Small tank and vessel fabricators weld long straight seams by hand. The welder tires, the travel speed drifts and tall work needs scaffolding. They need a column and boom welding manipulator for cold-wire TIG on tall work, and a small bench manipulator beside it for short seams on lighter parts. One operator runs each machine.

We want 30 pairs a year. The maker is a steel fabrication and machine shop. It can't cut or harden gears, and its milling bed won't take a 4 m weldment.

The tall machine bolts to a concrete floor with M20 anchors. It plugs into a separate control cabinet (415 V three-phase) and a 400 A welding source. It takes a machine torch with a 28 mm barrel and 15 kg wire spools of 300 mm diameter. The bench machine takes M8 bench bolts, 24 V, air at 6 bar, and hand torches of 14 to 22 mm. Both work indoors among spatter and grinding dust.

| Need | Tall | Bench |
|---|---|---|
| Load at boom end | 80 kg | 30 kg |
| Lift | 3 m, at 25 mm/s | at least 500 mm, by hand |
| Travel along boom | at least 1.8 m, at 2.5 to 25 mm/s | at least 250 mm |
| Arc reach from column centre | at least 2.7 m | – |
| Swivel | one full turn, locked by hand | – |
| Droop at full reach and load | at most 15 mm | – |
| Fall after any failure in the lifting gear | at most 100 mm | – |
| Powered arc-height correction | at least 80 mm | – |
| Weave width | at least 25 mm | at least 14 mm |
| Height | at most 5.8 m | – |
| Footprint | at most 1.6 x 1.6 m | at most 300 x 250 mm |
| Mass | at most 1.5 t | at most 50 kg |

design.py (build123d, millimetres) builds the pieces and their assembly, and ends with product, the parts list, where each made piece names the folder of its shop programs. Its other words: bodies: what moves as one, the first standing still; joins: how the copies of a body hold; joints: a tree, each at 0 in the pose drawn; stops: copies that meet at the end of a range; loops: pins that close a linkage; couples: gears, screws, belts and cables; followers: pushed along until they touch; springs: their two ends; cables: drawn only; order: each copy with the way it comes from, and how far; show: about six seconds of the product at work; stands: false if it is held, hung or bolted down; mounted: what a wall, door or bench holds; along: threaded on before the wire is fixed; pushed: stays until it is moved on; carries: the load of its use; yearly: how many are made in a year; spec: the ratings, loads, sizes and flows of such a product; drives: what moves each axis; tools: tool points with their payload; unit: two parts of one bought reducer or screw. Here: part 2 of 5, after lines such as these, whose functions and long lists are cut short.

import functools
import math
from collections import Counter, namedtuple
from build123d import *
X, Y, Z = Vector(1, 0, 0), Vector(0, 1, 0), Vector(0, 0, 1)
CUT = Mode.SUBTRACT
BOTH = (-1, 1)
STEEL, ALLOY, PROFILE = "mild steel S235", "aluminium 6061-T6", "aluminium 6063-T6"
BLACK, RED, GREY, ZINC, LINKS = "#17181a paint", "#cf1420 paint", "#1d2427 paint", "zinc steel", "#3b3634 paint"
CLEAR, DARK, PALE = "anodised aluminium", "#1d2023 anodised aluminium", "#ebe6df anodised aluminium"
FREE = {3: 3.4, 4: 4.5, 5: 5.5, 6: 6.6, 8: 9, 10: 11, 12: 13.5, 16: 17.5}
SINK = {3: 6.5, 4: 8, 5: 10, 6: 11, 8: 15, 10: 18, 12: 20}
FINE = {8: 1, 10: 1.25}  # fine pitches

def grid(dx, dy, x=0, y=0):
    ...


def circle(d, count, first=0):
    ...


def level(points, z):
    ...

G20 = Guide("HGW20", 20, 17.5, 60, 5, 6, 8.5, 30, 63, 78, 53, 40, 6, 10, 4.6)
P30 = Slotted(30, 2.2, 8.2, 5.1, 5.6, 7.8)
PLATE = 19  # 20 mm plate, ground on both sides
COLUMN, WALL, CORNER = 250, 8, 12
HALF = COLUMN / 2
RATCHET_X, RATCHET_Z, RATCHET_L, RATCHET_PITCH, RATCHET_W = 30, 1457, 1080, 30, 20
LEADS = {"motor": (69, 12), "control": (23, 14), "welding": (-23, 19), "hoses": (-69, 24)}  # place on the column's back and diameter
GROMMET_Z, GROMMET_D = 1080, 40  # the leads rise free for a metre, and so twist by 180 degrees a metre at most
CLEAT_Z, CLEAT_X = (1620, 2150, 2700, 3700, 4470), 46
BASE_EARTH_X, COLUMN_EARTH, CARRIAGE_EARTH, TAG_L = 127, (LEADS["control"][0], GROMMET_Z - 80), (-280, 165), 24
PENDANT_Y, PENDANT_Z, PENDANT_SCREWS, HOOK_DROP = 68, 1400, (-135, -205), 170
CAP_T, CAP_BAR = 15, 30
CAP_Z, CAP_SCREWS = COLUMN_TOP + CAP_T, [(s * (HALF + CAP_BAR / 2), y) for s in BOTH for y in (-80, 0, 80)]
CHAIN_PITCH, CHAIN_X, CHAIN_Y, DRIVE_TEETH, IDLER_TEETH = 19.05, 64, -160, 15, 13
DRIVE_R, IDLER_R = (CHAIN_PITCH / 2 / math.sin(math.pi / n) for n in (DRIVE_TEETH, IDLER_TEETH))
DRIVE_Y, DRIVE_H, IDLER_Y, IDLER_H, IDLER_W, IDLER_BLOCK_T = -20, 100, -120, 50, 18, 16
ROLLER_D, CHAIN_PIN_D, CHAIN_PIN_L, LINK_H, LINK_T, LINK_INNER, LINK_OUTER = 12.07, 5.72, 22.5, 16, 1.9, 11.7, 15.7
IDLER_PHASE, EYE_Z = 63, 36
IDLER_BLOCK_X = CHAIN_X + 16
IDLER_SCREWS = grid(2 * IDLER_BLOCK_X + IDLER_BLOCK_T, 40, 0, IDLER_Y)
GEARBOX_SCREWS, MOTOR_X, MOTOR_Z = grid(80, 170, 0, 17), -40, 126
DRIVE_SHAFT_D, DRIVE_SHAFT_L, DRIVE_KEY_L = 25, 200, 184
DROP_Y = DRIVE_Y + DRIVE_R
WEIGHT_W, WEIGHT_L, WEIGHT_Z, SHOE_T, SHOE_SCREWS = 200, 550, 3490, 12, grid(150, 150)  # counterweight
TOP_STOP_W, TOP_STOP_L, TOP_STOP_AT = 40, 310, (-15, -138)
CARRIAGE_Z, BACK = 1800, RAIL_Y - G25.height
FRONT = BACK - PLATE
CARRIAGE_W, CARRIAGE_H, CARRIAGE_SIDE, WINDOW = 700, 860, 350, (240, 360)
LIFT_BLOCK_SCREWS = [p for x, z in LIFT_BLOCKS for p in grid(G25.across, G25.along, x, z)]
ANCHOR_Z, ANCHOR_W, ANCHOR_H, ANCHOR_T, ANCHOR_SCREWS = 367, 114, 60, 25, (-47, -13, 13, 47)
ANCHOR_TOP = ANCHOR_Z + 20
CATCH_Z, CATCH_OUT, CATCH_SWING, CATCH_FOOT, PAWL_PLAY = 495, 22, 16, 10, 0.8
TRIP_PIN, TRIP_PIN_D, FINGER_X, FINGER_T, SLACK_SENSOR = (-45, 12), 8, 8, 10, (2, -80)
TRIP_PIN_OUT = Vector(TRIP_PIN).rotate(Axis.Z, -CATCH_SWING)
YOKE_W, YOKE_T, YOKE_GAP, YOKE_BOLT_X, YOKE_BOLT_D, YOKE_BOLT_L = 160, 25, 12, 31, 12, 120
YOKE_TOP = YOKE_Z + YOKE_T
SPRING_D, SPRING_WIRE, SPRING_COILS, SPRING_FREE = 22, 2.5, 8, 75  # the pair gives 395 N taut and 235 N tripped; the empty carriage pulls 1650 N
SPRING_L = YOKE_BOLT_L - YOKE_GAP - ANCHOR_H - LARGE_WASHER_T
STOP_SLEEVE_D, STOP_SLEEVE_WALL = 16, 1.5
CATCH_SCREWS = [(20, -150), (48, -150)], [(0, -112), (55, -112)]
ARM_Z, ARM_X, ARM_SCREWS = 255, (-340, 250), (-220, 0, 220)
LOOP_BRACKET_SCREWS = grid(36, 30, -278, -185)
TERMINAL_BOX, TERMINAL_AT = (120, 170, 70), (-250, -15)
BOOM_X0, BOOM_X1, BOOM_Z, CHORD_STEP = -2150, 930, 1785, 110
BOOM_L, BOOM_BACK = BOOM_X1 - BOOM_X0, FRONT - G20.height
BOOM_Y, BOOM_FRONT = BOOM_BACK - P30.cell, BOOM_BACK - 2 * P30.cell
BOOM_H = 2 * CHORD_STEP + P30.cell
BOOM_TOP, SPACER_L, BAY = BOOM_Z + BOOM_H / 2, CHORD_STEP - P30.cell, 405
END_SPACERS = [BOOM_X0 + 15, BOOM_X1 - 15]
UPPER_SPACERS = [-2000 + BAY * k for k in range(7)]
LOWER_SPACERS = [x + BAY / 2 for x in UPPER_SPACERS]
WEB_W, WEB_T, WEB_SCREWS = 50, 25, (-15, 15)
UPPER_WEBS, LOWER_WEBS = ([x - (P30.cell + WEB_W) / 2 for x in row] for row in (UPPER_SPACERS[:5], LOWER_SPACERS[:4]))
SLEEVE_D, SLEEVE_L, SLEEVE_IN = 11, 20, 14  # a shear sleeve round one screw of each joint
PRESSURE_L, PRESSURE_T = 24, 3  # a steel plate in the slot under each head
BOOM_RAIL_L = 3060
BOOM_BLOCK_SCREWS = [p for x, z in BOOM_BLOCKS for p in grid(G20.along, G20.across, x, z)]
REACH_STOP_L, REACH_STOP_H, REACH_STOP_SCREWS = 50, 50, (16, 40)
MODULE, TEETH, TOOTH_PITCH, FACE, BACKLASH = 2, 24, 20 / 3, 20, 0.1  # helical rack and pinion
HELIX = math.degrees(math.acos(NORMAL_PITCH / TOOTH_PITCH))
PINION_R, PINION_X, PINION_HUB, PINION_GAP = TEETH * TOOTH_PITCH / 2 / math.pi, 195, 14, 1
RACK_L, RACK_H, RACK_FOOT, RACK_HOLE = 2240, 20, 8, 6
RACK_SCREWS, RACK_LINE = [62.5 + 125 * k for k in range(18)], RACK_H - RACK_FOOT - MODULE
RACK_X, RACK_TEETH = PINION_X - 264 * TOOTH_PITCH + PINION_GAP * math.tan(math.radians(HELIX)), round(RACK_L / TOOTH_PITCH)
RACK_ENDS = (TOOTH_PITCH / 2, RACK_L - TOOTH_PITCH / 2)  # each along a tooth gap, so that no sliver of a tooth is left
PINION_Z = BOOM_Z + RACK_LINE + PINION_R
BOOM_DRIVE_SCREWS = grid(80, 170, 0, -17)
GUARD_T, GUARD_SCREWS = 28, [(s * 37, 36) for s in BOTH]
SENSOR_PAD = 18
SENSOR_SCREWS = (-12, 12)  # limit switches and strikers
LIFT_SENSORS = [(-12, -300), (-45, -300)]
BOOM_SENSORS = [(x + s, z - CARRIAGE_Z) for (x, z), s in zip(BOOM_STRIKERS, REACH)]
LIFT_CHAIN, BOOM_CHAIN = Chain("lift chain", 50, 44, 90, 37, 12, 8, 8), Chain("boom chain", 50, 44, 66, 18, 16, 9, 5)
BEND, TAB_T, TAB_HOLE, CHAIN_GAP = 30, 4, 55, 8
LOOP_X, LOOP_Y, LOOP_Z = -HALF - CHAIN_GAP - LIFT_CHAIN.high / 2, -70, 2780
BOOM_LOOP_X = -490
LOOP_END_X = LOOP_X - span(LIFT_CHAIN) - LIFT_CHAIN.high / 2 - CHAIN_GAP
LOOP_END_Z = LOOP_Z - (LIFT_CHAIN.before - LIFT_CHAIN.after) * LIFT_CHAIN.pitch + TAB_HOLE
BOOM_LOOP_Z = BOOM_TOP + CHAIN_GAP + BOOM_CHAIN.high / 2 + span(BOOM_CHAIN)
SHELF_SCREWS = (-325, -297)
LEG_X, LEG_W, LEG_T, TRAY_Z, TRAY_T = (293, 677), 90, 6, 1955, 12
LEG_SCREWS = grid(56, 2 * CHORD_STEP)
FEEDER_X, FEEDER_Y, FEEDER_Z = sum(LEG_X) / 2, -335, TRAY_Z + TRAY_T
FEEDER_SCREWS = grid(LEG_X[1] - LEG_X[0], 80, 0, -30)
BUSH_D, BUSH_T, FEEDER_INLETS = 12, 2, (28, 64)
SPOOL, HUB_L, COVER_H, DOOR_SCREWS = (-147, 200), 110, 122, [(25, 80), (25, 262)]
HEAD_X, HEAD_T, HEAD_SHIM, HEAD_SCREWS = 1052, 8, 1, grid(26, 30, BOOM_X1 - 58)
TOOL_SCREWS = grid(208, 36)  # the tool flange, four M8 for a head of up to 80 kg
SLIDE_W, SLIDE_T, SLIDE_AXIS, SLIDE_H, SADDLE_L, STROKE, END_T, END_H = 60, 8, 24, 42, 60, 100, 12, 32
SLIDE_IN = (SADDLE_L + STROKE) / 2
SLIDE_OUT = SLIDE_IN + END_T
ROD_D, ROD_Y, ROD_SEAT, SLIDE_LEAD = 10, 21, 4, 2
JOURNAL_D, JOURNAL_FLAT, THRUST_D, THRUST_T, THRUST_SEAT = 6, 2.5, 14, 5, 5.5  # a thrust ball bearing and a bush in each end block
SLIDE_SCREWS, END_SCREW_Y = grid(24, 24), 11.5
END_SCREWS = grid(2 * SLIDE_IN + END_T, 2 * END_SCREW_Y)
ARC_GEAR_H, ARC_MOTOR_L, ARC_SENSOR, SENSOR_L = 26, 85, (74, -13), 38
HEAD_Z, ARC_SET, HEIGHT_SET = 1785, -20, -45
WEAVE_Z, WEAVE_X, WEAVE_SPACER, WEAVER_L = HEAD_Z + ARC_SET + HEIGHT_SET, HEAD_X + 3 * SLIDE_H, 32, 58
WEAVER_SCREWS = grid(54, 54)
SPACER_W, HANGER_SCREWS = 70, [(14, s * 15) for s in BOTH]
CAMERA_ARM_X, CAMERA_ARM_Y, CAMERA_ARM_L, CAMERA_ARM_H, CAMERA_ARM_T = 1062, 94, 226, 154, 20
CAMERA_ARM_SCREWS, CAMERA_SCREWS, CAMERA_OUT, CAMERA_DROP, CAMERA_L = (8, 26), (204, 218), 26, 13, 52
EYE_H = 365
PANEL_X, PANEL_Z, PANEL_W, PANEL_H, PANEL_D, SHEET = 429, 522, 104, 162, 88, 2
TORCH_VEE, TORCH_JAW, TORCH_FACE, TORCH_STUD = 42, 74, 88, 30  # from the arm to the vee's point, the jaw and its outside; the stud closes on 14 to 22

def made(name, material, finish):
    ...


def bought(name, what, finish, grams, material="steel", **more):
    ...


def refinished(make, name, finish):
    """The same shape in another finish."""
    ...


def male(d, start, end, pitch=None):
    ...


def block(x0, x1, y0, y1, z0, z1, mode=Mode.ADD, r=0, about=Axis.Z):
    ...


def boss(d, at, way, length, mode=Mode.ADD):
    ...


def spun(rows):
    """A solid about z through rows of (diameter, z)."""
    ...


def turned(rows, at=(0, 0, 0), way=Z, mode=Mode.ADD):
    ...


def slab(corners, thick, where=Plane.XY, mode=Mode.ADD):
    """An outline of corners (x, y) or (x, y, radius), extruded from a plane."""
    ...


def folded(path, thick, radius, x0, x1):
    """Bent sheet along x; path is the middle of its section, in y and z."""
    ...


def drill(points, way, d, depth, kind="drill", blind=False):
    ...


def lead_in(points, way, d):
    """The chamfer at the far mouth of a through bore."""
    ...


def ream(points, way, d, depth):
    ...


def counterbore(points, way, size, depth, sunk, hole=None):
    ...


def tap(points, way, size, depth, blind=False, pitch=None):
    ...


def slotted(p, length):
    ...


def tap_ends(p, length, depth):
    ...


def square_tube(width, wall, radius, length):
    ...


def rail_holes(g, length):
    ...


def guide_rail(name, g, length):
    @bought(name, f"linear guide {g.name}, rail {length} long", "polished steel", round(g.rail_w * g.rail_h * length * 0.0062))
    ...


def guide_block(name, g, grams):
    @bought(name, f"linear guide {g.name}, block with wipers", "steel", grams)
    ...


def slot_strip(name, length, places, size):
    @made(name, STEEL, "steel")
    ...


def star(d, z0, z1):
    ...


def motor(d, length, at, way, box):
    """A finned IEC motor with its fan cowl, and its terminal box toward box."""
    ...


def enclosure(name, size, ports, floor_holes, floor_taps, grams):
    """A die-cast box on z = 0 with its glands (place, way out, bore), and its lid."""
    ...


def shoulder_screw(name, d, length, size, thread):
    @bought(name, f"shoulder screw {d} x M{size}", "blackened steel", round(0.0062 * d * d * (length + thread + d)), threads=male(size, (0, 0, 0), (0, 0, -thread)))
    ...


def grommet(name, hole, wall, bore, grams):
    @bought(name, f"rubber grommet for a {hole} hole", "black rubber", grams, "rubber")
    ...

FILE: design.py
@bought("Cable cleat", "four-way cable cleat", "black plastic", 90, "PA6")
def make_cable_cleat():
    with BuildPart() as p:
        block(-98, 98, -12, 12, 0, 34, r=4)
        for x, d in LEADS.values():
            block(x - d / 2, x + d / 2, -12, 12, 0, 15 + d / 2, CUT)
        drill([(s * CLEAT_X, 0, 34) for s in BOTH], -Z, FREE[6], 34)
    return p.part


PENDANT = "pendant 24 V with display, five buttons, speed knob and emergency stop, on a 6 m lead"


@bought("Pendant", PENDANT, "yellow plastic", 550, "ABS")
def make_pendant():
    with BuildPart() as p:
        block(-112, 112, -36, 36, 4.5, 42, r=12)
        block(30, 58, -24, 24, 41, 42, CUT)
        for x, y in [*grid(32, 34, -10), (-58, 0), (-85, 0)]:
            boss(22, (x, y, 42), Z, 6)
    return p.part


@bought("Pendant holster", "wall holster for the pendant, with a hook for its lead", "black plastic", 130, "ABS")
def make_pendant_holster():
    with BuildPart() as p:
        block(PENDANT_SCREWS[1] - 12, 60, -20, 20, 0, 4, r=6)
        block(-116, -40, -39.5, 39.5, 0, 45.5, r=6)
        block(-112, 0, -36.5, 36.5, 4, 42.5, CUT, 3)
        block(-120, 0, -13, 13, 14, 50, CUT)
        turned([(24, 4), (24, 46), (44, 46), (44, 50)], (-HOOK_DROP, 0, 0))
        drill([(x, 0, 4) for x in PENDANT_SCREWS], -Z, FREE[6], 4)
    return p.part


@bought("Emergency stop", PENDANT, "red plastic", 40, "ABS")
def make_emergency_stop():
    with BuildPart() as p:
        turned([(22, 0), (22, 8), (38, 8), (38, 14), (26, 18)], (86, 0, 42))
    return p.part


# ---------------------------------------------------------------- lift drive

@made("Column cap", STEEL, BLACK)
def make_column_cap():
    with BuildPart() as p:
        block(-HALF - CAP_BAR, HALF + CAP_BAR, -150, 175, 0, CAP_T, r=8)
        for s in BOTH:
            block(s * CHAIN_X - 17, s * CHAIN_X + 17, 6, 46, 0, CAP_T, CUT, 8)
        drill(level(CAP_SCREWS, CAP_T), -Z, FREE[10], CAP_T)
        drill([(TOP_STOP_AT[0] + s * 10, TOP_STOP_AT[1], CAP_T) for s in BOTH], -Z, FREE[8], CAP_T)
        tap(level(GEARBOX_SCREWS, CAP_T), -Z, 8, CAP_T)
        tap(level(IDLER_SCREWS, CAP_T), -Z, 6, CAP_T)
    return p.part


@made("Top stop", STEEL, BLACK)
def make_top_stop():
    """Hangs under the cap, and meets the chain yoke 36 past the upper limit switch."""
    with BuildPart() as p:
        block(-TOP_STOP_W / 2, TOP_STOP_W / 2, 12 - TOP_STOP_W, 12, -TOP_STOP_L, 0)
        tap([(s * 10, 0, 0) for s in BOTH], -Z, 8, 14, True)
    return p.part


LIFT_DRIVE = "double worm gearbox 040/063, 250:1, with frame 71 brake motor 415 V 0.25 kW"


@bought("Lift gearbox", LIFT_DRIVE, "#2f5c9e paint", 6200, "aluminium")
def make_lift_gearbox():
    """Its output lies along x at the origin; the worm stands upright behind it."""
    with BuildPart() as p:
        boss(124, (-48, 0, 0), X, 96)
        boss(62, (-55, 0, 0), X, 110)
        block(-30, 30, -66, 104, 12 - DRIVE_H, 80, r=10)
        block(-48, 48, -58, 132, -DRIVE_H, 12 - DRIVE_H, r=6)
        for z in (-50, 62):
            block(-33, 33, -70, 108, z, z + 6, r=10)
        boss(20, (0, -66, 30), -Y, 6)  # oil level plug
        boss(40.1, (-56, 0, 0), X, 112, CUT)
        boss(100.1, (-15.05, 0, 0), X, 30.1, CUT)
        drill([(x, y - DRIVE_Y, 12 - DRIVE_H) for x, y in GEARBOX_SCREWS], -Z, FREE[8], 12)
        for s in BOTH:
            boss(16, (s * 40, GEARBOX_SCREWS[0][1] - DRIVE_Y, 12 - DRIVE_H), Z, 180, CUT)
    return p.part


@bought("Lift first stage", LIFT_DRIVE, "aluminium", 2300, "aluminium")
def make_lift_first_stage():
    with BuildPart() as p:
        boss(58, (0, 63, 80), Z, MOTOR_Z - 120)
        block(-66, 48, 8, 112, MOTOR_Z - 40, MOTOR_Z + 36, r=16)
        boss(46, (MOTOR_X, 14, MOTOR_Z), -Y, 14)
        boss(60, (0, 63, MOTOR_Z + 36), Z, 8)
        boss(105, (MOTOR_X, 112, MOTOR_Z), Y, 12)
    return p.part


@bought("Lift motor", LIFT_DRIVE, "#aab4c0 paint", 8000, "aluminium")
def make_lift_motor():
    with BuildPart() as p:
        motor(138, 260, (MOTOR_X, 124, MOTOR_Z), Y, -X)
    return p.part


@bought("Lift worm wheel", LIFT_DRIVE, "steel", 1500)
def make_lift_worm_wheel():
    with BuildPart() as p:
        turned([(40, -58.5), (40, -15), (100, -15), (100, 15), (40, 15), (40, 58.5)])
        keyed_bore(DRIVE_SHAFT_D, 8, 15.8, -60, 60)
    return p.part


def keyed_bore(d, key, reach, z0, z1):
    """A bore with its DIN 6885 keyway toward +x."""
    boss(d, (0, 0, z0), Z, z1 - z0, CUT)
    block(0, reach, -key / 2, key / 2, z0, z1, CUT)


def plain_shaft(d, length, chamfer):
    return [(d - 2 * chamfer, -length / 2), (d, chamfer - length / 2), (d, length / 2 - chamfer), (d - 2 * chamfer, length / 2)]


DRIVE_SHAFT = plain_shaft(DRIVE_SHAFT_D - 0.02, DRIVE_SHAFT_L, 1)


@made("Drive shaft", "steel C45", "blackened steel")
def make_drive_shaft():
    with BuildPart() as p:
        turned(DRIVE_SHAFT)
        with BuildSketch(Plane.YZ.offset(DRIVE_SHAFT_D / 2 - 4)):
            SlotOverall(DRIVE_KEY_L, 8, rotation=90)
        extrude(amount=5, mode=CUT)
    return p.part


@bought("Drive key", f"key steel DIN 6880 8 x 7, {DRIVE_KEY_L} long with round ends", "steel", 80)
def make_drive_key():
    with BuildPart() as p:
        with BuildSketch(Plane.YZ.offset(DRIVE_SHAFT_D / 2 - 4)):
            SlotOverall(DRIVE_KEY_L, 8, rotation=90)
        extrude(amount=7)
    return p.part


def sprocket(teeth, radius):
    flank = ((0, 0), (-1, 0.31), (6.5, 0.45), (6.5, 0.55), (-1, 0.69))
    slab([circle(2 * (radius + r), 1, (k + a) * 360 / teeth)[0] for k in range(teeth) for r, a in flank], 11, Plane.XY.offset(-5.5))
    for x, y in circle(2 * radius, teeth):
        boss(ROLLER_D + 0.1, (x, y, -5.5), Z, 11, CUT)


@bought("Drive sprocket", "sprocket 12B-1, 15 teeth, bore 25 with keyway", "steel", 700)
def make_drive_sprocket():
    with BuildPart() as p:
        sprocket(DRIVE_TEETH, DRIVE_R)
        boss(56, (0, 0, 0), Z, 28)
        keyed_bore(DRIVE_SHAFT_D, 8, 15.8, -6, 28)
        tap([(28, 0, 17)], -X, 8, 12.5)
    return p.part


IDLER = "idler sprocket 12B-1, 13 teeth, with ball bearing, bore 20"


@bought("Idler sprocket", IDLER, "steel", 300)
def make_idler_sprocket():
    with BuildPart() as p:
        sprocket(IDLER_TEETH, IDLER_R)
        turned([(30.1, -6), (30.1, -3), (36.1, 0), (30.1, 3), (30.1, 6)], mode=CUT)
    return p.part


@bought("Idler inner ring", IDLER, "steel", 70)
def make_idler_inner_ring():
    out = IDLER_BLOCK_X - CHAIN_X
    with BuildPart() as p:
        add(spun([(20, -IDLER_W / 2), (30, -IDLER_W / 2), (30, -3), (36, 0), (30, 3), (30, out), (20, out)]))
    return p.part


IDLER_SHOULDER, IDLER_END = CHAIN_X - IDLER_W / 2, IDLER_BLOCK_X + IDLER_BLOCK_T
IDLER_HALF = [(26, IDLER_SHOULDER), (19.98, IDLER_SHOULDER), (19.98, IDLER_END - 1), (18, IDLER_END)]
IDLER_SHAFT = [(d, -z) for d, z in IDLER_HALF[::-1]] + IDLER_HALF


@made("Idler shaft", "steel C45", ZINC)
def make_idler_shaft():
    with BuildPart() as p:
        turned(IDLER_SHAFT)
    return p.part


@made("Idler block", STEEL, BLACK)
def make_idler_block():
    with BuildPart() as p:
        slab([(-28, -IDLER_H), (28, -IDLER_H), (28, 20, 2), (-28, 20, 2)], IDLER_BLOCK_T)
        ream([(0, 0, IDLER_BLOCK_T)], -Z, 20, IDLER_BLOCK_T)
        drill([(s * 20, 20, IDLER_BLOCK_T / 2) for s in BOTH], -Y, FREE[6], IDLER_H + 20)
        tap([(0, 20, IDLER_BLOCK_T / 2)], -Y, 6, 11)
    return p.part


@made("Counterweight", STEEL, BLACK)
def make_counterweight():
    with BuildPart() as p:
        block(-WEIGHT_W / 2, WEIGHT_W / 2, -WEIGHT_W / 2, WEIGHT_W / 2, 0, WEIGHT_L)
        tap([(s * CHAIN_X, DROP_Y, WEIGHT_L) for s in BOTH], -Z, 12, 40, True)
        tap(level(SHOE_SCREWS, WEIGHT_L), -Z, 8, 16, True)
        tap(level(SHOE_SCREWS, 0), Z, 8, 16, True)
    return p.part


@made("Weight guide", "acetal (POM)", "white plastic")
def make_weight_guide():
    reach = HALF - WALL - 2  # clears the rolled tube's scatter and its seam
    with BuildPart() as p:
        block(-reach, reach, -reach, reach, 0, SHOE_T, r=20)
        block(-90, 90, -50, 50, 0, SHOE_T, CUT, 10)
        for x, y in SHOE_SCREWS:
            boss(FREE[8], (x, y, 0), Z, SHOE_T, CUT)
    return p.part


CHAIN_ANCHOR = "chain anchor bolt M12 for 12B-1, with connecting link and spring clip"


@bought("Chain bolt", CHAIN_ANCHOR, ZINC, 80, threads=male(12, (0, 0, 14), (0, 0, -32)))
def make_chain_bolt():
    with BuildPart() as p:
        boss(12, (0, 0, -32), Z, 46)
        block(-7.5, 7.5, -8, 8, 14, EYE_Z + 8, r=4, about=Axis.X)
        boss(5.8, (-8, 0, EYE_Z), X, 16, CUT)
    return p.part


def link_plates(a, b, *faces):
    """Plates from pin a to pin b, which are points (y, z), with their faces at these x."""
    with BuildSketch(*[Plane.YZ.offset(x) for x in faces], mode=Mode.PRIVATE) as plates:
        SlotCenterPoint((a + b) / 2, b, LINK_H)
    extrude(plates.sketch, LINK_T, dir=X)


def on_wheel(y, z, radius, angle):
    """A point of a pitch circle; angles count from the column's face up and back."""
    return Vector(y - radius * math.cos(math.radians(angle)), z + radius * math.sin(math.radians(angle)))


@bought("Roller chain", "roller chain 12B-1 of ISO 606, 199 links, breaking load 29 kN", LINKS, 290)
def make_roller_chain():
    idler = [on_wheel(IDLER_Y, IDLER_H, IDLER_R, IDLER_PHASE - k * 360 / IDLER_TEETH) for k in (2, 1, 0)]
    drive = [on_wheel(DRIVE_Y, DRIVE_H, DRIVE_R, 90 + k * 360 / DRIVE_TEETH) for k in range(-1, 4)]
    pins = idler + [idler[-1] + (drive[0] - idler[-1]) * k / 6 for k in range(1, 6)] + drive
    with BuildPart() as p:
        for at in pins:
            boss(CHAIN_PIN_D, (-CHAIN_PIN_L / 2, at.X, at.Y), X, CHAIN_PIN_L)
            boss(ROLLER_D, (-LINK_INNER / 2, at.X, at.Y), X, LINK_INNER)
        for k, (a, b) in enumerate(zip(pins, pins[1:])):
            inside = (LINK_INNER if k % 2 else LINK_OUTER) / 2
            link_plates(a, b, inside, -inside - LINK_T)
    return p.part


LINK_PINS = Vector(0, 0), Vector(0, CHAIN_PITCH)


@bought("Connecting link", CHAIN_ANCHOR, LINKS, 15)
def make_connecting_link():
    with BuildPart() as p:
        link_plates(*LINK_PINS, LINK_OUTER / 2)
        for at in LINK_PINS:
            boss(CHAIN_PIN_D, (-CHAIN_PIN_L / 2, at.X, at.Y), X, CHAIN_PIN_L)
    return p.part


@bought("Link plate", CHAIN_ANCHOR, LINKS, 7)
def make_link_plate():
    with BuildPart() as p:
        link_plates(*LINK_PINS, -LINK_OUTER / 2 - LINK_T)
        for at in LINK_PINS:
            boss(CHAIN_PIN_D, (-CHAIN_PIN_L / 2, at.X, at.Y), X, CHAIN_PIN_L, CUT)
    return p.part


# ---------------------------------------------------------------- carriage

TERMINAL_SCREWS = grid(80, 110)


@made("Carriage plate", STEEL, RED)
def make_carriage_plate():
    w, h, pinion = CARRIAGE_W / 2, CARRIAGE_H / 2, PINION_Z - CARRIAGE_Z
    right = [(HALF + 5, -h, 70), (w, -CARRIAGE_SIDE / 2, 170), (w, CARRIAGE_SIDE / 2, 170), (HALF + 5, h, 70)]
    with BuildPart() as p:
        slab(right + [(-x, -y, r) for x, y, r in right], PLATE)
        block(-WINDOW[0] / 2, WINDOW[0] / 2, -WINDOW[1] / 2, WINDOW[1] / 2, 0, PLATE, CUT, 20)
        boss(72, (PINION_X, pinion + 4, 0), Z, PLATE, CUT)
        counterbore(level(LIFT_BLOCK_SCREWS, PLATE), -Z, 8, PLATE, 9)
        counterbore([(x, ANCHOR_Z, PLATE) for x in ANCHOR_SCREWS], -Z, 10, PLATE, 11)
        tap([(x, CATCH_Z + z, PLATE) for pair in CATCH_SCREWS for x, z in pair], -Z, 8, PLATE)
        tap([(PINION_X + x, pinion + z, PLATE) for x, z in BOOM_DRIVE_SCREWS], -Z, 8, PLATE)
        tap([(PINION_X + x, pinion + z, PLATE) for x, z in GUARD_SCREWS], -Z, 5, PLATE)
        tap(level([*LOOP_BRACKET_SCREWS, CARRIAGE_EARTH], PLATE) + [(x, ARM_Z, PLATE) for x in ARM_SCREWS], -Z, 6, PLATE)
        tap([(TERMINAL_AT[0] + x, TERMINAL_AT[1] + z, PLATE) for x, z in TERMINAL_SCREWS], -Z, 5, PLATE)
        tap([(x + u, z, PLATE) for x, z in BOOM_SENSORS for u in SENSOR_SCREWS], -Z, 4, 10, True)
        tap([(x, z + u, 0) for x, z in LIFT_SENSORS for u in SENSOR_SCREWS], Z, 4, 10, True)
        counterbore(level(BOOM_BLOCK_SCREWS, 0), Z, 6, PLATE, 7)
    return p.part


@made("Anchor bar", STEEL, BLACK)
def make_anchor_bar():
    """Guides the yoke's two bolts, and stands on their sleeves while the chains pull."""
    top = ANCHOR_TOP - ANCHOR_Z
    with BuildPart() as p:
        block(-ANCHOR_W / 2, ANCHOR_W / 2, 0, ANCHOR_T, top - ANCHOR_H, top)
        tap([(x, 0, 0) for x in ANCHOR_SCREWS], Y, 10, ANCHOR_T)
        drill([(s * YOKE_BOLT_X, CHAIN_Y - BACK, top - ANCHOR_H) for s in BOTH], Z, YOKE_BOLT_D + 0.1, ANCHOR_H, "sleeve")
    return p.part


@made("Chain yoke", "structural steel S355", BLACK)
def make_chain_yoke():
    with BuildPart() as p:
        block(-YOKE_W / 2, YOKE_W / 2, -YOKE_T / 2, YOKE_T / 2, 0, YOKE_T)
        tap([(s * CHAIN_X, 0, YOKE_T) for s in BOTH], -Z, 12, YOKE_T)
        tap([(s * YOKE_BOLT_X, 0, 0) for s in BOTH], Z, 10, YOKE_T)
    return p.part


make_yoke_bolt = shoulder_screw("Yoke bolt", YOKE_BOLT_D, YOKE_BOLT_L, 10, 16)


@made("Stop sleeve", STEEL, ZINC)
def make_stop_sleeve():
    with BuildPart() as p:
        boss(STOP_SLEEVE_D, (0, 0, 0), Z, SPRING_L)
        boss(STOP_SLEEVE_D - 2 * STOP_SLEEVE_WALL, (0, 0, 0), Z, SPRING_L, CUT)
    return p.part


@made("Trip spring", "spring steel", "blackened steel")
def make_trip_spring():
    with BuildPart() as p:
        boss(SPRING_D, (0, 0, 0), Z, SPRING_L)
        boss(SPRING_D - 2 * SPRING_WIRE, (0, 0, 0), Z, SPRING_L, CUT)
    return p.part


@made("Trip finger", STEEL, BLACK)
def make_trip_finger():
    """Stands on the yoke and reaches over the bracket to the pawl's pin; its origin is the pawl's pivot."""
    middle, foot, jaw = CHAIN_Y - FRONT + CATCH_OUT, YOKE_TOP - CATCH_Z, TRIP_PIN_D / 2 + 0.1
    back, front, pin = middle + 10, middle - 12, TRIP_PIN_OUT.Y
    mouth = [(-54, pin + jaw), (-33, pin + jaw, 3), (-33, pin - jaw, 3), (-54, pin - jaw)]
    with BuildPart() as p:
        slab([(back, foot), (back, 53, 20), (-54, 53, 12), *mouth, (-54, 10, 3), (-24, 10, 3), (-24, 33, 2), (front, 33, 8), (front, foot)], FINGER_T)
    return p.part


@made("Catch bracket", "steel C45", RED)
def make_catch_bracket():
    """A fork on the carriage's face; the pawl's pin lies along x at y = 0."""
    gap = [RATCHET_X + s * (PLATE + PAWL_PLAY) / 2 for s in BOTH]
    with BuildPart() as p:
        slab([(-20, -162, 6), (62, -162, 6), (70, -125), (70, 18), (-20, 18)], CATCH_FOOT)
        block(-20, 70, -125, 18, 0, 2 * CATCH_OUT)
        block(*gap, -125, 18, CATCH_FOOT, 2 * CATCH_OUT, CUT)
        block(*gap, -66, 30, 0, CATCH_FOOT, CUT, 8.5)
        ream([(-20, 0, CATCH_OUT)], X, 16, 90)
        drill(level(CATCH_SCREWS[0], CATCH_FOOT), -Z, FREE[8], CATCH_FOOT)
        counterbore(level(CATCH_SCREWS[1], 2 * CATCH_OUT), -Z, 8, 2 * CATCH_OUT, 9)
        tap([(70, SLACK_SENSOR[1], CATCH_OUT - SLACK_SENSOR[0])], -X, 8, 70 - gap[1], pitch=FINE[8])
    return p.part


@made("Catch pawl", "wear steel 450 HB", "blackened steel")
def make_catch_pawl():
    """As it lies in the rack, with its tail on the bracket's foot. The trip finger works the pin in its lobe."""
    tail = CATCH_OUT - CATCH_FOOT
    with BuildPart() as p:
        slab([(-8, -105, 4), (tail, -105, 2), (tail, -18, 8), (66, -45), (77, -45), (77, -42), (18, 4, 10), (12, 34, 6), (-65, 34, 8), (-65, 0, 8), (-21, 0, 6)], PLATE)
        ream([(0, 0, 0)], Z, 16, PLATE)
        ream([(*TRIP_PIN, PLATE)], -Z, TRIP_PIN_D, PLATE)
        tap([(0, 34, PLATE / 2)], -Y, 8, 28)
    return p.part


CATCH_PIN = [(19, -26), (20, -25.5), (20, -0.2), (15.96, -0.2), (15.96, 89), (14, 90)]


@made("Catch pin", "alloy steel 42CrMo4", "blackened steel")
def make_catch_pin():
    with BuildPart() as p:
        turned(CATCH_PIN)
    return p.part


@bought("Limit switch", "inductive limit switch 24 V, normally closed, 40 x 26 x 12, range 4", "#d8a018 plastic", 36, "PBT-GF30")
def make_limit_switch():
    """Its striker passes 2 in front of it, and never touches."""
    with BuildPart() as p:
        block(-20, 20, -13, 13, 0, 12, r=2)
        counterbore([(x, 0, 12) for x in SENSOR_SCREWS], -Z, 4, 12, 7)
    return p.part


@made("Switch pad", ALLOY, "aluminium")
def make_switch_pad():
    with BuildPart() as p:
        block(-20, 20, -12.5, 12.5, 0, SENSOR_PAD)
        drill([(x, 0, SENSOR_PAD) for x in SENSOR_SCREWS], -Z, FREE[4], SENSOR_PAD)
    return p.part


TERMINAL_PORTS = [((-30, 85, 47), Y, 15), *[((x, s * 85, 20), Y * s, 10) for s in BOTH for x in (-30, 0, 30)], ((0, -85, 48), -Y, 11)]
make_terminal_box, make_terminal_lid = enclosure("Terminal box", TERMINAL_BOX, TERMINAL_PORTS, TERMINAL_SCREWS, [(-45, 0), (45, 0)], 700)


@bought("Terminal strip", "terminal strip, 12 double-deck ways and earth, 500 V 20 A", "grey plastic", 160, "PA6")
def make_terminal_strip():
    with BuildPart() as p:
        block(-51, 51, -17, 17, 0, 4)
        for k in range(12):
            block(6 * k - 36, 6 * k - 30.6, -24, 24, 4, 40)
        drill([(s * 45, 0, 4) for s in BOTH], -Z, FREE[4], 4)
    return p.part


BOOM_DRIVE = "helical-worm gearbox 90 N m, 150:1, with frame 56 motor 415 V 0.09 kW, encoder and forced fan 24 V 5 W"
PINION_OUT = BACK - BOOM_BACK - PINION_GAP  # from the gearbox flange to the pinion's outer face


@bought("Boom gearmotor", BOOM_DRIVE, BLACK, 8500, "aluminium")
def make_boom_gearmotor():
    """Its flange lies on z = 0 and its output points along +z."""
    with BuildPart() as p:
        block(-55, 55, -114, 80, -10, 0, r=10)
        boss(90, (0, 0, -28), Z, 18)
        block(-55, 55, -90, 55, -120, -28, r=18)
        boss(80, (0, 0, -126), Z, 6)
        boss(80, (50, -50, -74), X, 20)
        motor(112, 215, (70, -50, -74), X, -Z)
        turned([(80.1, -89.05), (80.1, -58.95), (25.1, -58.95), (25.1, 0)], mode=CUT)
        drill(level(BOOM_DRIVE_SCREWS, 0), -Z, 10, 10)  # the play sets the mesh
    return p.part


@bought("Boom output shaft", BOOM_DRIVE, "steel", 1200)
def make_boom_output_shaft():
    shoulder = PINION_OUT - FACE - PINION_HUB
    with BuildPart() as p:
        turned([(80, -89), (80, -59), (25, -59), (25, shoulder), (17.98, shoulder), (17.98, PINION_OUT - 2), (16, PINION_OUT - 1)])
        block(0, 11.5, -2.99, 2.99, shoulder + 1, PINION_OUT - 4)
    return p.part


PINION_BLANK = [(38, -FACE / 2 - PINION_HUB), (38, -FACE / 2), (2 * (PINION_R + MODULE), -FACE / 2), (2 * (PINION_R + MODULE), FACE / 2)]


@bought("Boom pinion", f"hardened helical pinion, module {MODULE}, {TEETH} teeth, bore 18 with keyway and set screw hole", "blackened steel", 370)
def make_boom_pinion():
    pressure = math.atan(math.tan(math.radians(20)) / math.cos(math.radians(HELIX)))
    base, root, tip = PINION_R * math.cos(pressure), PINION_R - 1.25 * MODULE, PINION_R + MODULE
    twist = math.degrees(FACE * math.tan(math.radians(HELIX)) / PINION_R)

    def flank(k, side, r):
        roll = math.acos(min(base / r, 1))
        half = (TOOTH_PITCH / 2 - BACKLASH) / 2 / PINION_R + math.tan(pressure) - pressure - math.tan(roll) + roll
        return circle(2 * r, 1, 360 * k / TEETH + side * math.degrees(half))[0]
    radii = [base + (tip - base) * f for f in (0, 0.1, 0.3, 0.6, 1)]
    with BuildPart() as p:
        with BuildSketch(mode=Mode.PRIVATE) as teeth:
            with BuildLine():
                for k in range(TEETH):
                    for side in BOTH:
                        Spline([flank(k, side, r) for r in radii])
                    Line(flank(k, -1, tip), flank(k, 1, tip))
                    Polyline(flank(k, 1, base), flank(k, 1, root), flank(k + 1, -1, root), flank(k + 1, -1, base))
            make_face()
        loft([Pos(0, 0, k * FACE / 4) * Rot(0, 0, k * twist / 4) * teeth.sketch.face() for k in range(-2, 3)], ruled=True)
        turned(PINION_BLANK[:2])
        keyed_bore(18, 6, 11.8, -FACE / 2 - PINION_HUB, FACE / 2)
        tap([(19, 0, -(FACE + PINION_HUB) / 2)], -X, 5, 7.5)
    return p.part


@made("Pinion guard", ALLOY, RED)
def make_pinion_guard():
    """Fills the gap between carriage and boom round the pinion, down to the rack."""
    side = [(31, 35, 28), (31, -20), (46, -20, 2), (46, 46, 6)]
    with BuildPart() as p:
        slab(side + [(-x, *rest) for x, *rest in side[::-1]], GUARD_T)
        counterbore(level(GUARD_SCREWS, GUARD_T), -Z, 5, GUARD_T, 5.5)
    return p.part


@made("Chain arm", PROFILE, PALE)
def make_chain_arm():
    with BuildPart() as p:
        square_tube(30, 4, 4.5, ARM_X[1] - ARM_X[0])
        drill([(15, 0, x - ARM_X[0]) for x in ARM_SCREWS], -X, FREE[6], 4)
        drill([(-15, 0, x - ARM_X[0]) for x in ARM_SCREWS], X, 11, 4)
        drill([(-15, 0, x - ARM_X[0]) for x in SHELF_SCREWS], X, FREE[6], 30)
    return p.part

@made("Chain shelf", STEEL, BLACK)
def make_chain_shelf():
    """Its web lies on the arm's face; z = 0 is the arm's middle."""
    top, x = BOOM_LOOP_Z - BOOM_CHAIN.high / 2 - CHAIN_GAP - CARRIAGE_Z - ARM_Z, BOOM_LOOP_X + TAB_HOLE
    with BuildPart() as p:
        folded([(-2, -15), (-2, top - 2), (-62, top - 2)], 4, 4, x - 22, -272)
        slab([(x - 22, top), (x - 22, top - 14), (-345, -15), (-272, -15), (-272, 15), (x + 40, top - 14), (x + 40, top)], 70, Plane.XZ, Mode.INTERSECT)
        for u in SHELF_SCREWS:
            boss(FREE[6], (u, 0, 0), -Y, 4, CUT)
        drill([(x, -30 + s * 15, top) for s in BOTH], -Z, FREE[6], 4)
    return p.part


@made("Loop bracket", STEEL, BLACK)
def make_loop_bracket():
    """x is the height above the carriage's middle, y runs along the carriage and z away from its back."""
    z = LOOP_END_Z - CARRIAGE_Z
    with BuildPart() as p:
        folded([(-248, 2.5), (LOOP_END_X - 2.5, 2.5), (LOOP_END_X - 2.5, LOOP_Y - BACK + 35)], 5, 5, z - 14, -142)
        for u, v in LOOP_BRACKET_SCREWS:
            boss(FREE[6], (v, u, 0), Z, 5, CUT)
        for s in BOTH:
            boss(FREE[6], (z, LOOP_END_X - 5, LOOP_Y - BACK + s * 15), Y, 5, CUT)
    return p.part


# ---------------------------------------------------------------- energy chains

def cheeks(c, pivot, way, inner, length):
    """A pair of side plates round the pivot at x = pivot, reaching length along way."""
    r = c.high / 2
    for s in BOTH:
        y = s * (c.wide / 2 - 3.1 * inner)
        boss(c.high, (pivot, y, 0), -Y * s, 3)
        block(pivot, pivot + way * length, y, y - 3 * s, -r, r)


def chain_pieces(title, c):
    what, r, half = f"energy chain, pitch {c.pitch}, {c.high} x {c.wide}", c.high / 2, c.wide / 2
    pin = 0.3 * c.high

    @bought(title + " link", what, "black plastic", round(c.pitch * c.wide / 55), "PA6-GF30")
    def make_link():
        with BuildPart() as p:
            cheeks(c, 0, 1, False, c.pitch - 0.65 * r)
            cheeks(c, c.pitch, -1, True, c.pitch - 0.65 * r)
            for s in BOTH:
                boss(c.high + 1, (c.pitch, s * half, 0), -Y * s, 3.05, CUT)
                boss(c.high + 1, (0, s * (half - 3.05), 0), -Y * s, 3.1, CUT)
                block(0.7 * r, c.pitch - 0.7 * r, -half, half, s * r, s * (r - 3))
            for x, play in ((0, 0.1), (c.pitch, 0)):
                boss(pin + play, (x, -half, 0), Y, c.wide, CUT)
        return p.part

    @bought(title + " pins", what, "#e9dfb4 plastic", 3, "acetal (POM)")
    def make_pins():
        with BuildPart() as p:
            for s in BOTH:
                boss(pin, (0, s * half, 0), -Y * s, 6.1)
        return p.part

    def end(name, way, side):
        @bought(name, what, "black plastic", c.wide, "PA6-GF30")
        def make_end():
            with BuildPart() as p:
                cheeks(c, 0, way, way < 0, TAB_HOLE + 12)
                block(way * (TAB_HOLE - 22), way * (TAB_HOLE + 12), -half, half, side * (r + CHAIN_GAP), side * (r - 2))
                block(way * (TAB_HOLE - 22), way * (TAB_HOLE + 12), 7 - half, half - 7, side * (r + CHAIN_GAP - TAB_T), 0, CUT)
                boss(pin + 0.1 * (way > 0), (0, -half, 0), Y, c.wide, CUT)
                drill([(way * TAB_HOLE, s * 15, side * (r + CHAIN_GAP)) for s in BOTH], -Z * side, FREE[6], TAB_T)
            return p.part
        return make_end
    return make_link, make_pins, end(title + " fixed end", -1, 1 if c is LIFT_CHAIN else -1), end(title + " moving end", 1, 1)


make_lift_link, make_lift_pins, make_lift_fixed_end, make_lift_moving_end = chain_pieces("Lift chain", LIFT_CHAIN)
make_boom_link, make_boom_pins, make_boom_fixed_end, make_boom_moving_end = chain_pieces("Boom chain", BOOM_CHAIN)


def joint_screws(spacers, webs=()):
    """x along the boom and y from its middle: a spacer's two screws stand across the boom, a web's along it."""
    return [(x, s * P30.cell / 2) for x in spacers for s in BOTH] + [(x + u, P30.cell / 2) for x in webs for u in WEB_SCREWS]


def joint_sleeves(spacers, webs=()):
    return [(x, P30.cell / 2) for x in [*spacers, *[x + WEB_SCREWS[0] for x in webs]]]


# Spacers and webs that are screwed to a chord: those above it, whose heads lie below, and those below it
MIDDLE_JOINTS = (UPPER_SPACERS, UPPER_WEBS), (LOWER_SPACERS, LOWER_WEBS)
OUTER_JOINTS = (LOWER_SPACERS + END_SPACERS, LOWER_WEBS), (UPPER_SPACERS + END_SPACERS, UPPER_WEBS)


def chord(name, joints, tapped):
    @made(name, PROFILE, PALE)
    def make_chord():
        half = P30.cell / 2
        with BuildPart() as p:
            slotted(P30, BOOM_L)
            for side, row in joints:
                drill([(y, side * half, x - BOOM_X0) for x, y in joint_screws(*row)], -Y * side, SINK[8], P30.lip + 0.5, blind=True)
                drill([(y, side * (half - P30.deep), x - BOOM_X0) for x, y in joint_screws(*row)], -Y * side, 8.5, 2 * (half - P30.deep))
                drill([(y, -side * half, x - BOOM_X0) for x, y in joint_sleeves(*row)], Y * side, SLEEVE_D, SLEEVE_IN, "sleeve", True)
            if tapped:
                tap_ends(P30, BOOM_L, 20)
        return p.part
    return make_chord


make_top_chord = chord("Top chord", [(1, OUTER_JOINTS[1])], False)
make_middle_chord = chord("Middle chord", list(zip(BOTH, MIDDLE_JOINTS)), True)
make_bottom_chord = chord("Bottom chord", [(-1, OUTER_JOINTS[0])], False)


@made("Boom spacer", PROFILE, PALE)
def make_boom_spacer():
    with BuildPart() as p:
        slotted(P30, SPACER_L)
        tap_ends(P30, SPACER_L, 28)
        for z, way in ((0, Z), (SPACER_L, -Z)):
            drill([(15, 0, z)], way, SLEEVE_D, SLEEVE_L - SLEEVE_IN + 0.5, "sleeve", True)
    return p.part


@made("Boom web", ALLOY, PALE)
def make_boom_web():
    with BuildPart() as p:
        block(-WEB_W / 2, WEB_W / 2, -WEB_T / 2, WEB_T / 2, 0, SPACER_L)
        for z, way in ((0, Z), (SPACER_L, -Z)):
            tap([(x, 0, z) for x in WEB_SCREWS], way, 8, 28, True)
            drill([(WEB_SCREWS[0], 0, z)], way, SLEEVE_D, SLEEVE_L - SLEEVE_IN + 0.5, "sleeve", True)
    return p.part


@bought("Pressure plate", "pressure plate for M8, shaped to the floor of slot 8", ZINC, 7)
def make_pressure_plate():
    rise = P30.wide - P30.floor - 0.3
    side = [(P30.floor, 0), (P30.floor + rise, rise * (P30.deep - P30.knee) / (P30.wide - P30.floor)), (P30.floor + rise, PRESSURE_T)]
    with BuildPart() as p:
        slab(side + [(-y, z) for y, z in side[::-1]], PRESSURE_L, Plane.YZ.offset(-PRESSURE_L / 2))
        boss(8.4, (0, 0, 0), Z, PRESSURE_T, CUT)
    return p.part


@bought("Shear sleeve", f"light spring pin DIN 7346 {SLEEVE_D} x {SLEEVE_L}", "blackened steel", 5, "spring steel")
def make_shear_sleeve():
    d = SLEEVE_D + 0.04  # as fitted, with its slit closed
    with BuildPart() as p:
        add(spun([(d - 2, 0), (d - 1, 0), (d, 1), (d, SLEEVE_L - 1), (d - 1, SLEEVE_L), (d - 2, SLEEVE_L)]))
    return p.part


END_PLATE_SCREWS = [(s * 15, 0) for s in BOTH], grid(30, 70)


@made("Boom end plate", ALLOY, PALE)
def make_boom_end_plate():
    """Ties the middle chord to the end spacers."""
    with BuildPart() as p:
        block(-P30.cell, P30.cell, -BOOM_H / 2, BOOM_H / 2, 0, 5, r=2)
        for size, places in zip((8, 6), END_PLATE_SCREWS):
            for x, y in places:
                boss(FREE[size], (x, y, 0), Z, 5, CUT)
    return p.part


REACH_BUMPER_Z = G20.height + PLATE / 2


@made("Reach stop", ALLOY, PALE)
def make_reach_stop():
    """Stands on the middle chord's back; its bumper meets the carriage's edge."""
    with BuildPart() as p:
        block(0, REACH_STOP_L, -12.5, 12.5, 0, REACH_STOP_H)
        counterbore([(x, 0, REACH_STOP_H) for x in REACH_STOP_SCREWS], -Z, 6, REACH_STOP_H, 7)
        tap([(0, 0, REACH_BUMPER_Z)], X, 6, 7.5, True)
    return p.part


BOOM_RAIL_SCREWS = rail_holes(G20, BOOM_RAIL_L)
make_boom_rail = guide_rail("Boom rail", G20, BOOM_RAIL_L)
make_block_20 = guide_block("Guide block 20", G20, 400)
make_boom_rail_strip = slot_strip("Boom rail strip", BOOM_RAIL_L, BOOM_RAIL_SCREWS, 5)
make_rack_strip = slot_strip("Rack strip", RACK_L, RACK_SCREWS, 5)


@bought("Boom rack", f"hardened and ground helical rack, module {MODULE}, {FACE} x {RACK_H}, drilled at 125, {RACK_L} long", "steel", 6200)
def make_boom_rack():
    slope, lean = math.tan(math.radians(20)) / math.cos(math.radians(HELIX)), math.tan(math.radians(HELIX))
    side = [(TOOTH_PITCH / 4 + BACKLASH / 2 + slope * v, RACK_LINE + v) for v in (-1.25 * MODULE, MODULE)]
    teeth = [(k * TOOTH_PITCH + u, z) for k in range(-1, RACK_TEETH + 2) for u, z in [(-u, z) for u, z in side[::-1]] + side]
    outline = [(teeth[0][0], -RACK_FOOT), *teeth, (teeth[-1][0], -RACK_FOOT)]
    with BuildPart() as p:
        add(Solid.extrude(Face(Wire.make_polygon([(x + lean * FACE / 2, -FACE / 2, z) for x, z in outline])), (-lean * FACE, FACE, 0)))
        for x, keep in zip(RACK_ENDS, (Keep.TOP, Keep.BOTTOM)):
            split(bisect_by=Plane((x, 0, 0), z_dir=(1, lean, 0)), keep=keep)
        counterbore([(x, FACE / 2, 0) for x in RACK_SCREWS], -Y, 5, FACE, 7, RACK_HOLE)
    return p.part


@made("Hose strap", "steel DC01", BLACK)
def make_hose_strap():
    with BuildPart() as p:
        folded([(-1, -26), (-1, 33), (56, 33), (56, 6)], SHEET, SHEET, -11, 11)
        boss(FREE[5], (0, 0, -15), -Y, SHEET, CUT)
    return p.part


@made("Feeder leg", STEEL, BLACK)
def make_feeder_leg():
    top = TRAY_Z - BOOM_Z
    with BuildPart() as p:
        folded([(-LEG_T / 2, -BOOM_H / 2), (-LEG_T / 2, top - LEG_T / 2), (-145, top - LEG_T / 2)], LEG_T, 8, -LEG_W / 2, LEG_W / 2)
        for x, z in LEG_SCREWS:
            boss(FREE[6], (x, 0, z), -Y, LEG_T, CUT)
        for _, y in FEEDER_SCREWS[:2]:
            boss(BUSH_D, (0, FEEDER_Y + y - BOOM_FRONT, top), -Z, LEG_T, CUT)
    return p.part


@made("Feeder tray", "phenolic laminate", "black plastic")
def make_feeder_tray():
    """With the bushes round its screws, it keeps the welding current off the boom and its guides."""
    with BuildPart() as p:
        block(-237, 237, -95, 95, 0, TRAY_T)
        drill(level(FEEDER_SCREWS, TRAY_T), -Z, FREE[8], TRAY_T)
    return p.part


@bought("Insulating bush", "flanged insulating bush for M8, glass epoxy", "#5d6b52 plastic", 2, "FR4")
def make_insulating_bush():
    with BuildPart() as p:
        add(spun([(8.3, 0.5 - LEG_T), (BUSH_D - 0.4, 0.5 - LEG_T), (BUSH_D - 0.4, 0), (22, 0), (22, BUSH_T), (8.3, BUSH_T)]))
    return p.part


FEEDER = "four-roll wire feeder 42 V 100 W"


@bought("Wire feeder", FEEDER, BLACK, 11000)
def make_wire_feeder():
    with BuildPart() as p:
        block(-225, 205, -88, 88, 0, 22, r=8)
        slab([(8, 22), (205, 22), (205, 290, 10), (190, 322, 10), (8, 322, 8)], 180, Plane.XZ.offset(-90))
        block(201, 206, -62, 62, 180, 282, CUT)  # control face
        for y in (-30, 30):
            boss(24, (200, y, 205), X, 16)
        slab([(-190, 22), (8, 22), (8, 290), (-110, 290, 30), (-190, 220, 30)], 8, Plane.XZ.offset(-42))
        block(-110, 8, -70, 34, 22, 42)
        boss(50, (SPOOL[0], 34, SPOOL[1]), -Y, HUB_L)  # hub for a 300 spool of ISO 544
        boss(44, (205, 0, 135), X, 26)  # torch socket
        for y in (-50, 0, 50):
            boss(20, (205, y, 60), X, 16)
        for y in FEEDER_INLETS:
            boss(30, (-225, y, 18), X, 40)
        with BuildLine(Plane.YZ.offset(60)) as bow:
            FilletPolyline((-62, 320), (-62, 395), (62, 395), (62, 320), radius=45)
        with BuildSketch(Plane((60, -62, 320))):
            Circle(10)
        sweep(path=bow.line)
        tap(level(FEEDER_SCREWS, 0), Z, 8, 16)
        tap([(SPOOL[0], 34 - HUB_L, SPOOL[1])], Y, 8, 16)
        tap([(x, -90, z) for x, z in DOOR_SCREWS], Y, 4, 10)
    return p.part


@bought("Feeder door", FEEDER, "#e8303f paint", 700)
def make_feeder_door():
    with BuildPart() as p:
        block(16, 190, -95, -90, 30, 312, r=6, about=Axis.Y)
        block(146, 176, -95, -90, 160, 184, CUT)  # latch
        drill([(x, -95, z) for x, z in DOOR_SCREWS], Y, FREE[4], 5)
    return p.part


@bought("Spool cover", "ribbed cover for a 300 spool", "#2b2b2b plastic", 600, "PP")
def make_spool_cover():
    rings = [row for d in (260, 210, 160, 110, 60) for row in ((d + 8, COVER_H), (d + 4, COVER_H + 3), (d - 4, COVER_H + 3), (d - 8, COVER_H))]
    with BuildPart() as p:
        turned([(310, 0), (310, 108), (304, 118), (292, COVER_H), *rings])
        turned([(304, 0), (304, HUB_L), (288, COVER_H - 3)], mode=CUT)
        boss(70, (0, 0, HUB_L), Z, COVER_H - HUB_L - 1)
        drill([(0, 0, COVER_H)], -Z, FREE[8], COVER_H - HUB_L)
    return p.part


@bought("Wire spool", "welding wire, 15 kg on a 300 spool", "copper", 15700)
def make_wire_spool():
    with BuildPart() as p:
        add(spun([(50.5, 0), (300, 0), (300, 5), (280, 5), (280, 104), (300, 104), (300, 109), (50.5, 109)]))
    return p.part


# ---------------------------------------------------------------- welding head

@made("Head bracket", STEEL, BLACK)
def make_head_bracket():
    """y runs along the boom, from the face that takes the head."""
    leg, reach = BOOM_H / 2 + HEAD_SHIM + HEAD_T / 2, BOOM_X1 - 85 - HEAD_X
    with BuildPart() as p:
        folded([(reach, -leg), (-HEAD_T / 2, -leg), (-HEAD_T / 2, leg), (reach, leg)], HEAD_T, 10, -30, 30)
        for x, y in HEAD_SCREWS:
            boss(FREE[6], (y, x - HEAD_X, -BOOM_H), Z, 2 * BOOM_H, CUT)
        boss(17, (ARC_SENSOR[1], 0, ARC_SENSOR[0] + HEAD_Z - BOOM_Z), -Y, HEAD_T, CUT)
        tap([(x, 0, z + HEAD_Z - BOOM_Z) for z, x in TOOL_SCREWS], -Y, 8, HEAD_T)
    return p.part


@made("Head shim", "steel DC01", ZINC)
def make_head_shim():
    """Takes up the play between the head bracket's leg and the boom."""
    with BuildPart() as p:
        block(-25, 25, -30, 30, 0, HEAD_SHIM)
        for x, y in grid(26, 30):
            boss(FREE[6], (x, y, 0), Z, HEAD_SHIM, CUT)
    return p.part


@made("Slide base", ALLOY, DARK)
def make_slide_base():
    with BuildPart() as p:
        block(-SLIDE_OUT, SLIDE_OUT, -SLIDE_W / 2, SLIDE_W / 2, 0, SLIDE_T, r=2)
        counterbore(level(SLIDE_SCREWS, SLIDE_T), -Z, 5, SLIDE_T, 5)
        tap(level(END_SCREWS, SLIDE_T), -Z, 4, SLIDE_T)
    return p.part


@made("Cable post", ALLOY, DARK)
def make_cable_post():
    """The base of the arc-height slide, which rises to an eye for the torch cable."""
    side = [(-115, 30, 2), (130, 30, 20), (165, 13, 20), (EYE_H - 45, 13, 20), (EYE_H - 20, 28, 20), (EYE_H + 20, 28, 20), (EYE_H + 45, 13, 20), (485, 13, 10)]
    with BuildPart() as p:
        slab(side + [(x, -y, r) for x, y, r in side[::-1]], SLIDE_T)
        boss(GROMMET_D, (EYE_H, 0, 0), Z, SLIDE_T, CUT)
        drill(level(TOOL_SCREWS, SLIDE_T), -Z, FREE[8], SLIDE_T)
        tap(level(END_SCREWS, SLIDE_T), -Z, 4, SLIDE_T)
        tap([(*ARC_SENSOR, SLIDE_T)], -Z, 8, SLIDE_T, pitch=FINE[8])
    return p.part


make_eye_grommet = grommet("Eye grommet", GROMMET_D, SLIDE_T, 35, 6)


@made("Hanger plate", ALLOY, DARK)
def make_hanger_plate():
    """Lies under the weaver's spacer, and reaches back round the slides to the camera arm."""
    end, near, far = CAMERA_ARM_X - WEAVE_X, CAMERA_ARM_Y - CAMERA_ARM_T / 2, CAMERA_ARM_Y + CAMERA_ARM_T
    with BuildPart() as p:
        slab([(0, -25, 3), (30, -25, 3), (30, far, 20), (end, far, 3), (end, near, 3), (-30, near, 10), (0, 40, 20)], SLIDE_T)
        drill(level(HANGER_SCREWS + [(end + x, CAMERA_ARM_Y) for x in CAMERA_ARM_SCREWS], SLIDE_T), -Z, FREE[5], SLIDE_T)
    return p.part


@made("Slide end", ALLOY, DARK)
def make_slide_end():
    """z runs along the screw, from the face that the saddle meets."""
    with BuildPart() as p:
        block(-SLIDE_W / 2, SLIDE_W / 2, -END_H / 2, END_H / 2, 0, END_T)
        ream([(0, 0, 0)], Z, JOURNAL_D + 2, END_T)
        drill([(0, 0, 0)], Z, THRUST_D + 0.1, THRUST_SEAT, "seat", True)
        lead_in([(0, 0, END_T)], -Z, JOURNAL_D + 2)
        drill([(s * ROD_Y, 0, 0) for s in BOTH], Z, FREE[4], END_T)
        drill([(s * ROD_Y, 0, 0) for s in BOTH], Z, ROD_D, ROD_SEAT, "seat", True)
        counterbore([(s * END_SCREW_Y, END_H / 2, END_T / 2) for s in BOTH], -Y, 4, END_H, 4)
    return p.part


@made("Slide saddle", ALLOY, DARK)
def make_slide_saddle():
    top = SLIDE_H - SLIDE_AXIS
    with BuildPart() as p:
        block(-SLIDE_W / 2, SLIDE_W / 2, SLIDE_T + 1 - SLIDE_AXIS, top, -SADDLE_L / 2, SADDLE_L / 2)
        ream([(s * ROD_Y, 0, SADDLE_L / 2) for s in BOTH], -Z, ROD_D + 2, SADDLE_L)
        lead_in([(s * ROD_Y, 0, -SADDLE_L / 2) for s in BOTH], Z, ROD_D + 2)
        drill([(0, 0, SADDLE_L / 2)], -Z, 11, SADDLE_L)
        drill([(0, 0, SADDLE_L / 2)], -Z, 15, SADDLE_L / 2 + 15, "seat", True)  # the nut stops on its floor
        tap([(x, top, z) for x, z in SLIDE_SCREWS], -Y, 5, 9, True)
        tap([(0, top, 0)], -Y, 5, 11.5)
    return p.part


make_bright_end = refinished(make_slide_end, "Bright slide end", CLEAR)
make_bright_saddle = refinished(make_slide_saddle, "Bright slide saddle", CLEAR)
ROD_HALF = SLIDE_IN + ROD_SEAT
SLIDE_ROD = plain_shaft(ROD_D, 2 * ROD_HALF, 0.5)


@made("Slide rod", "hardened shaft steel", "polished steel")
def make_slide_rod():
    with BuildPart() as p:
        turned(SLIDE_ROD)
        for s in BOTH:
            tap([(0, 0, s * ROD_HALF)], -Z * s, 4, 10, True)
    return p.part


@bought("Slide bush", "PTFE-lined wrapped bush ISO 3547, 10 x 12 x 20", "bronze", 5, "phosphor bronze")
def make_slide_bush():
    with BuildPart() as p:
        add(spun([(ROD_D + 0.05, -20), (ROD_D + 1.4, -20), (ROD_D + 2.04, -19.4), (ROD_D + 2.04, 0), (ROD_D + 0.05, 0)]))
    return p.part


@bought("Journal bush", "PTFE-lined wrapped bush ISO 3547, 6 x 8 x 6", "bronze", 1, "phosphor bronze")
def make_journal_bush():
    with BuildPart() as p:
        add(spun([(JOURNAL_D + 0.03, -6), (JOURNAL_D + 1.4, -6), (JOURNAL_D + 2.04, -5.4), (JOURNAL_D + 2.04, 0), (JOURNAL_D + 0.03, 0)]))
    return p.part


THRUST_BEARING = "thrust ball bearing F6-14M, 6 x 14 x 5"


@bought("Thrust bearing", THRUST_BEARING, "steel", 2.5)
def make_thrust_bearing():
    """Housing washer, balls and cage; z = 0 is the floor of its seat."""
    with BuildPart() as p:
        add(spun([(JOURNAL_D + 0.2, 1.45 - THRUST_T), (THRUST_D, 1.45 - THRUST_T), (THRUST_D, 0), (JOURNAL_D + 0.2, 0)]))
    return p.part


@bought("Thrust bearing race", THRUST_BEARING, "steel", 1.2)
def make_thrust_race():
    with BuildPart() as p:
        add(spun([(JOURNAL_D, -THRUST_T), (THRUST_D - 0.2, -THRUST_T), (THRUST_D - 0.2, 1.43 - THRUST_T), (JOURNAL_D, 1.43 - THRUST_T)]))
    return p.part


HAND_SCREW = "lead screw Tr10 x 2 with turned ends and bronze nut"
ARC_DRIVE = "DC motor 24 V 15 W with right-angle gearbox, 240 rpm, 0.4 N m, encoder and hollow output, D-bore 6"


def slide_screw(name):
    shoulder, journal = SLIDE_IN + THRUST_SEAT - THRUST_T, JOURNAL_D - 0.02

    @bought(name, HAND_SCREW, "steel", 100)
    def make_screw():
        with BuildPart() as p:
            turned([(journal, -SLIDE_OUT), (journal, -shoulder), (10, -shoulder), (10, shoulder), (journal, shoulder), (journal, SLIDE_OUT + 20)])
            block(JOURNAL_FLAT, 5, -4, 4, SLIDE_OUT + 2, SLIDE_OUT + 20, CUT)
        return p.part

    @bought(name + " nut", HAND_SCREW, "bronze", 25, "phosphor bronze")
    def make_screw_nut():
        with BuildPart() as p:
            add(spun([(10.1, -15), (14.98, -15), (14.98, 15), (10.1, 15)]))
            block(-5, 5, 7, 8, -3, 3, CUT)  # the saddle's set screw sits in this notch
        return p.part
    return make_screw, make_screw_nut


make_hand_screw, make_hand_nut = slide_screw("Slide screw")
make_arc_screw, make_arc_nut = slide_screw("Arc screw")


@bought("Arc motor", ARC_DRIVE, BLACK, 260)
def make_arc_motor():
    with BuildPart() as p:
        block(-28, 28, -11, 13, 0, ARC_GEAR_H, r=3)
        boss(25, (-28, 1, ARC_GEAR_H / 2), -X, ARC_MOTOR_L - 28)
        turned([(12.1, 0), (12.1, 6.95), (18.1, 6.95), (18.1, 15.05), (12.1, 15.05), (12.1, 22)], mode=CUT)
        counterbore([(s * ROD_Y, 0, ARC_GEAR_H) for s in BOTH], -Z, 4, ARC_GEAR_H, 7)
    return p.part


@bought("Arc motor output", ARC_DRIVE, "steel", 20)
def make_arc_motor_output():
    """Its D-shaped bore drives the screw by the flat."""
    with BuildPart() as p:
        turned([(12, 3), (12, 7), (18, 7), (18, 15), (12, 15), (12, 20)])
        boss(JOURNAL_D, (0, 0, 0), Z, 20, CUT)
        block(JOURNAL_FLAT + 0.01, 4, -3, 3, 3, 20)
    return p.part


@bought("Star knob", "star knob 46, bore 6, with set screw hole", "black plastic", 25, "PA6")
def make_star_knob():
    with BuildPart() as p:
        star(46, 22, 34)
        turned([(17, 0), (17, 16), (26, 22)])
        boss(JOURNAL_D, (0, 0, 0), Z, 20, CUT)
        tap([(8.5, 0, 10)], -X, 4, 6.5)
    return p.part


def star_screw(name, stud):
    @bought(name, f"star knob 56 with stud M8 x {stud}", "black plastic", 40 + stud // 3, "PA6", threads=male(8, (0, 0, 0), (0, 0, -stud)))
    def make_knob():
        with BuildPart() as p:
            star(56, 12, 28)
            turned([(8, -stud), (8, 0), (20, 0), (24, 12)])
        return p.part
    return make_knob


make_star_screw, make_torch_screw = star_screw("Star screw", 14), star_screw("Torch screw", TORCH_STUD)


@made("Weaver spacer", ALLOY, DARK)
def make_weaver_spacer():
    with BuildPart() as p:
        block(-SPACER_W / 2, SPACER_W / 2, -SPACER_W / 2, SPACER_W / 2, 0, WEAVE_SPACER, r=5)
        counterbore(level(SLIDE_SCREWS, WEAVE_SPACER), -Z, 5, WEAVE_SPACER, 9)
        tap(level(WEAVER_SCREWS, WEAVE_SPACER), -Z, 5, 12, True)
        tap([(x, -SPACER_W / 2, z) for z, x in HANGER_SCREWS], Y, 5, 10, True)
    return p.part


WEAVER = "worm gearbox 030, 30:1, with NEMA 23 stepper motor 24 V 2.8 A and multi-turn absolute encoder"
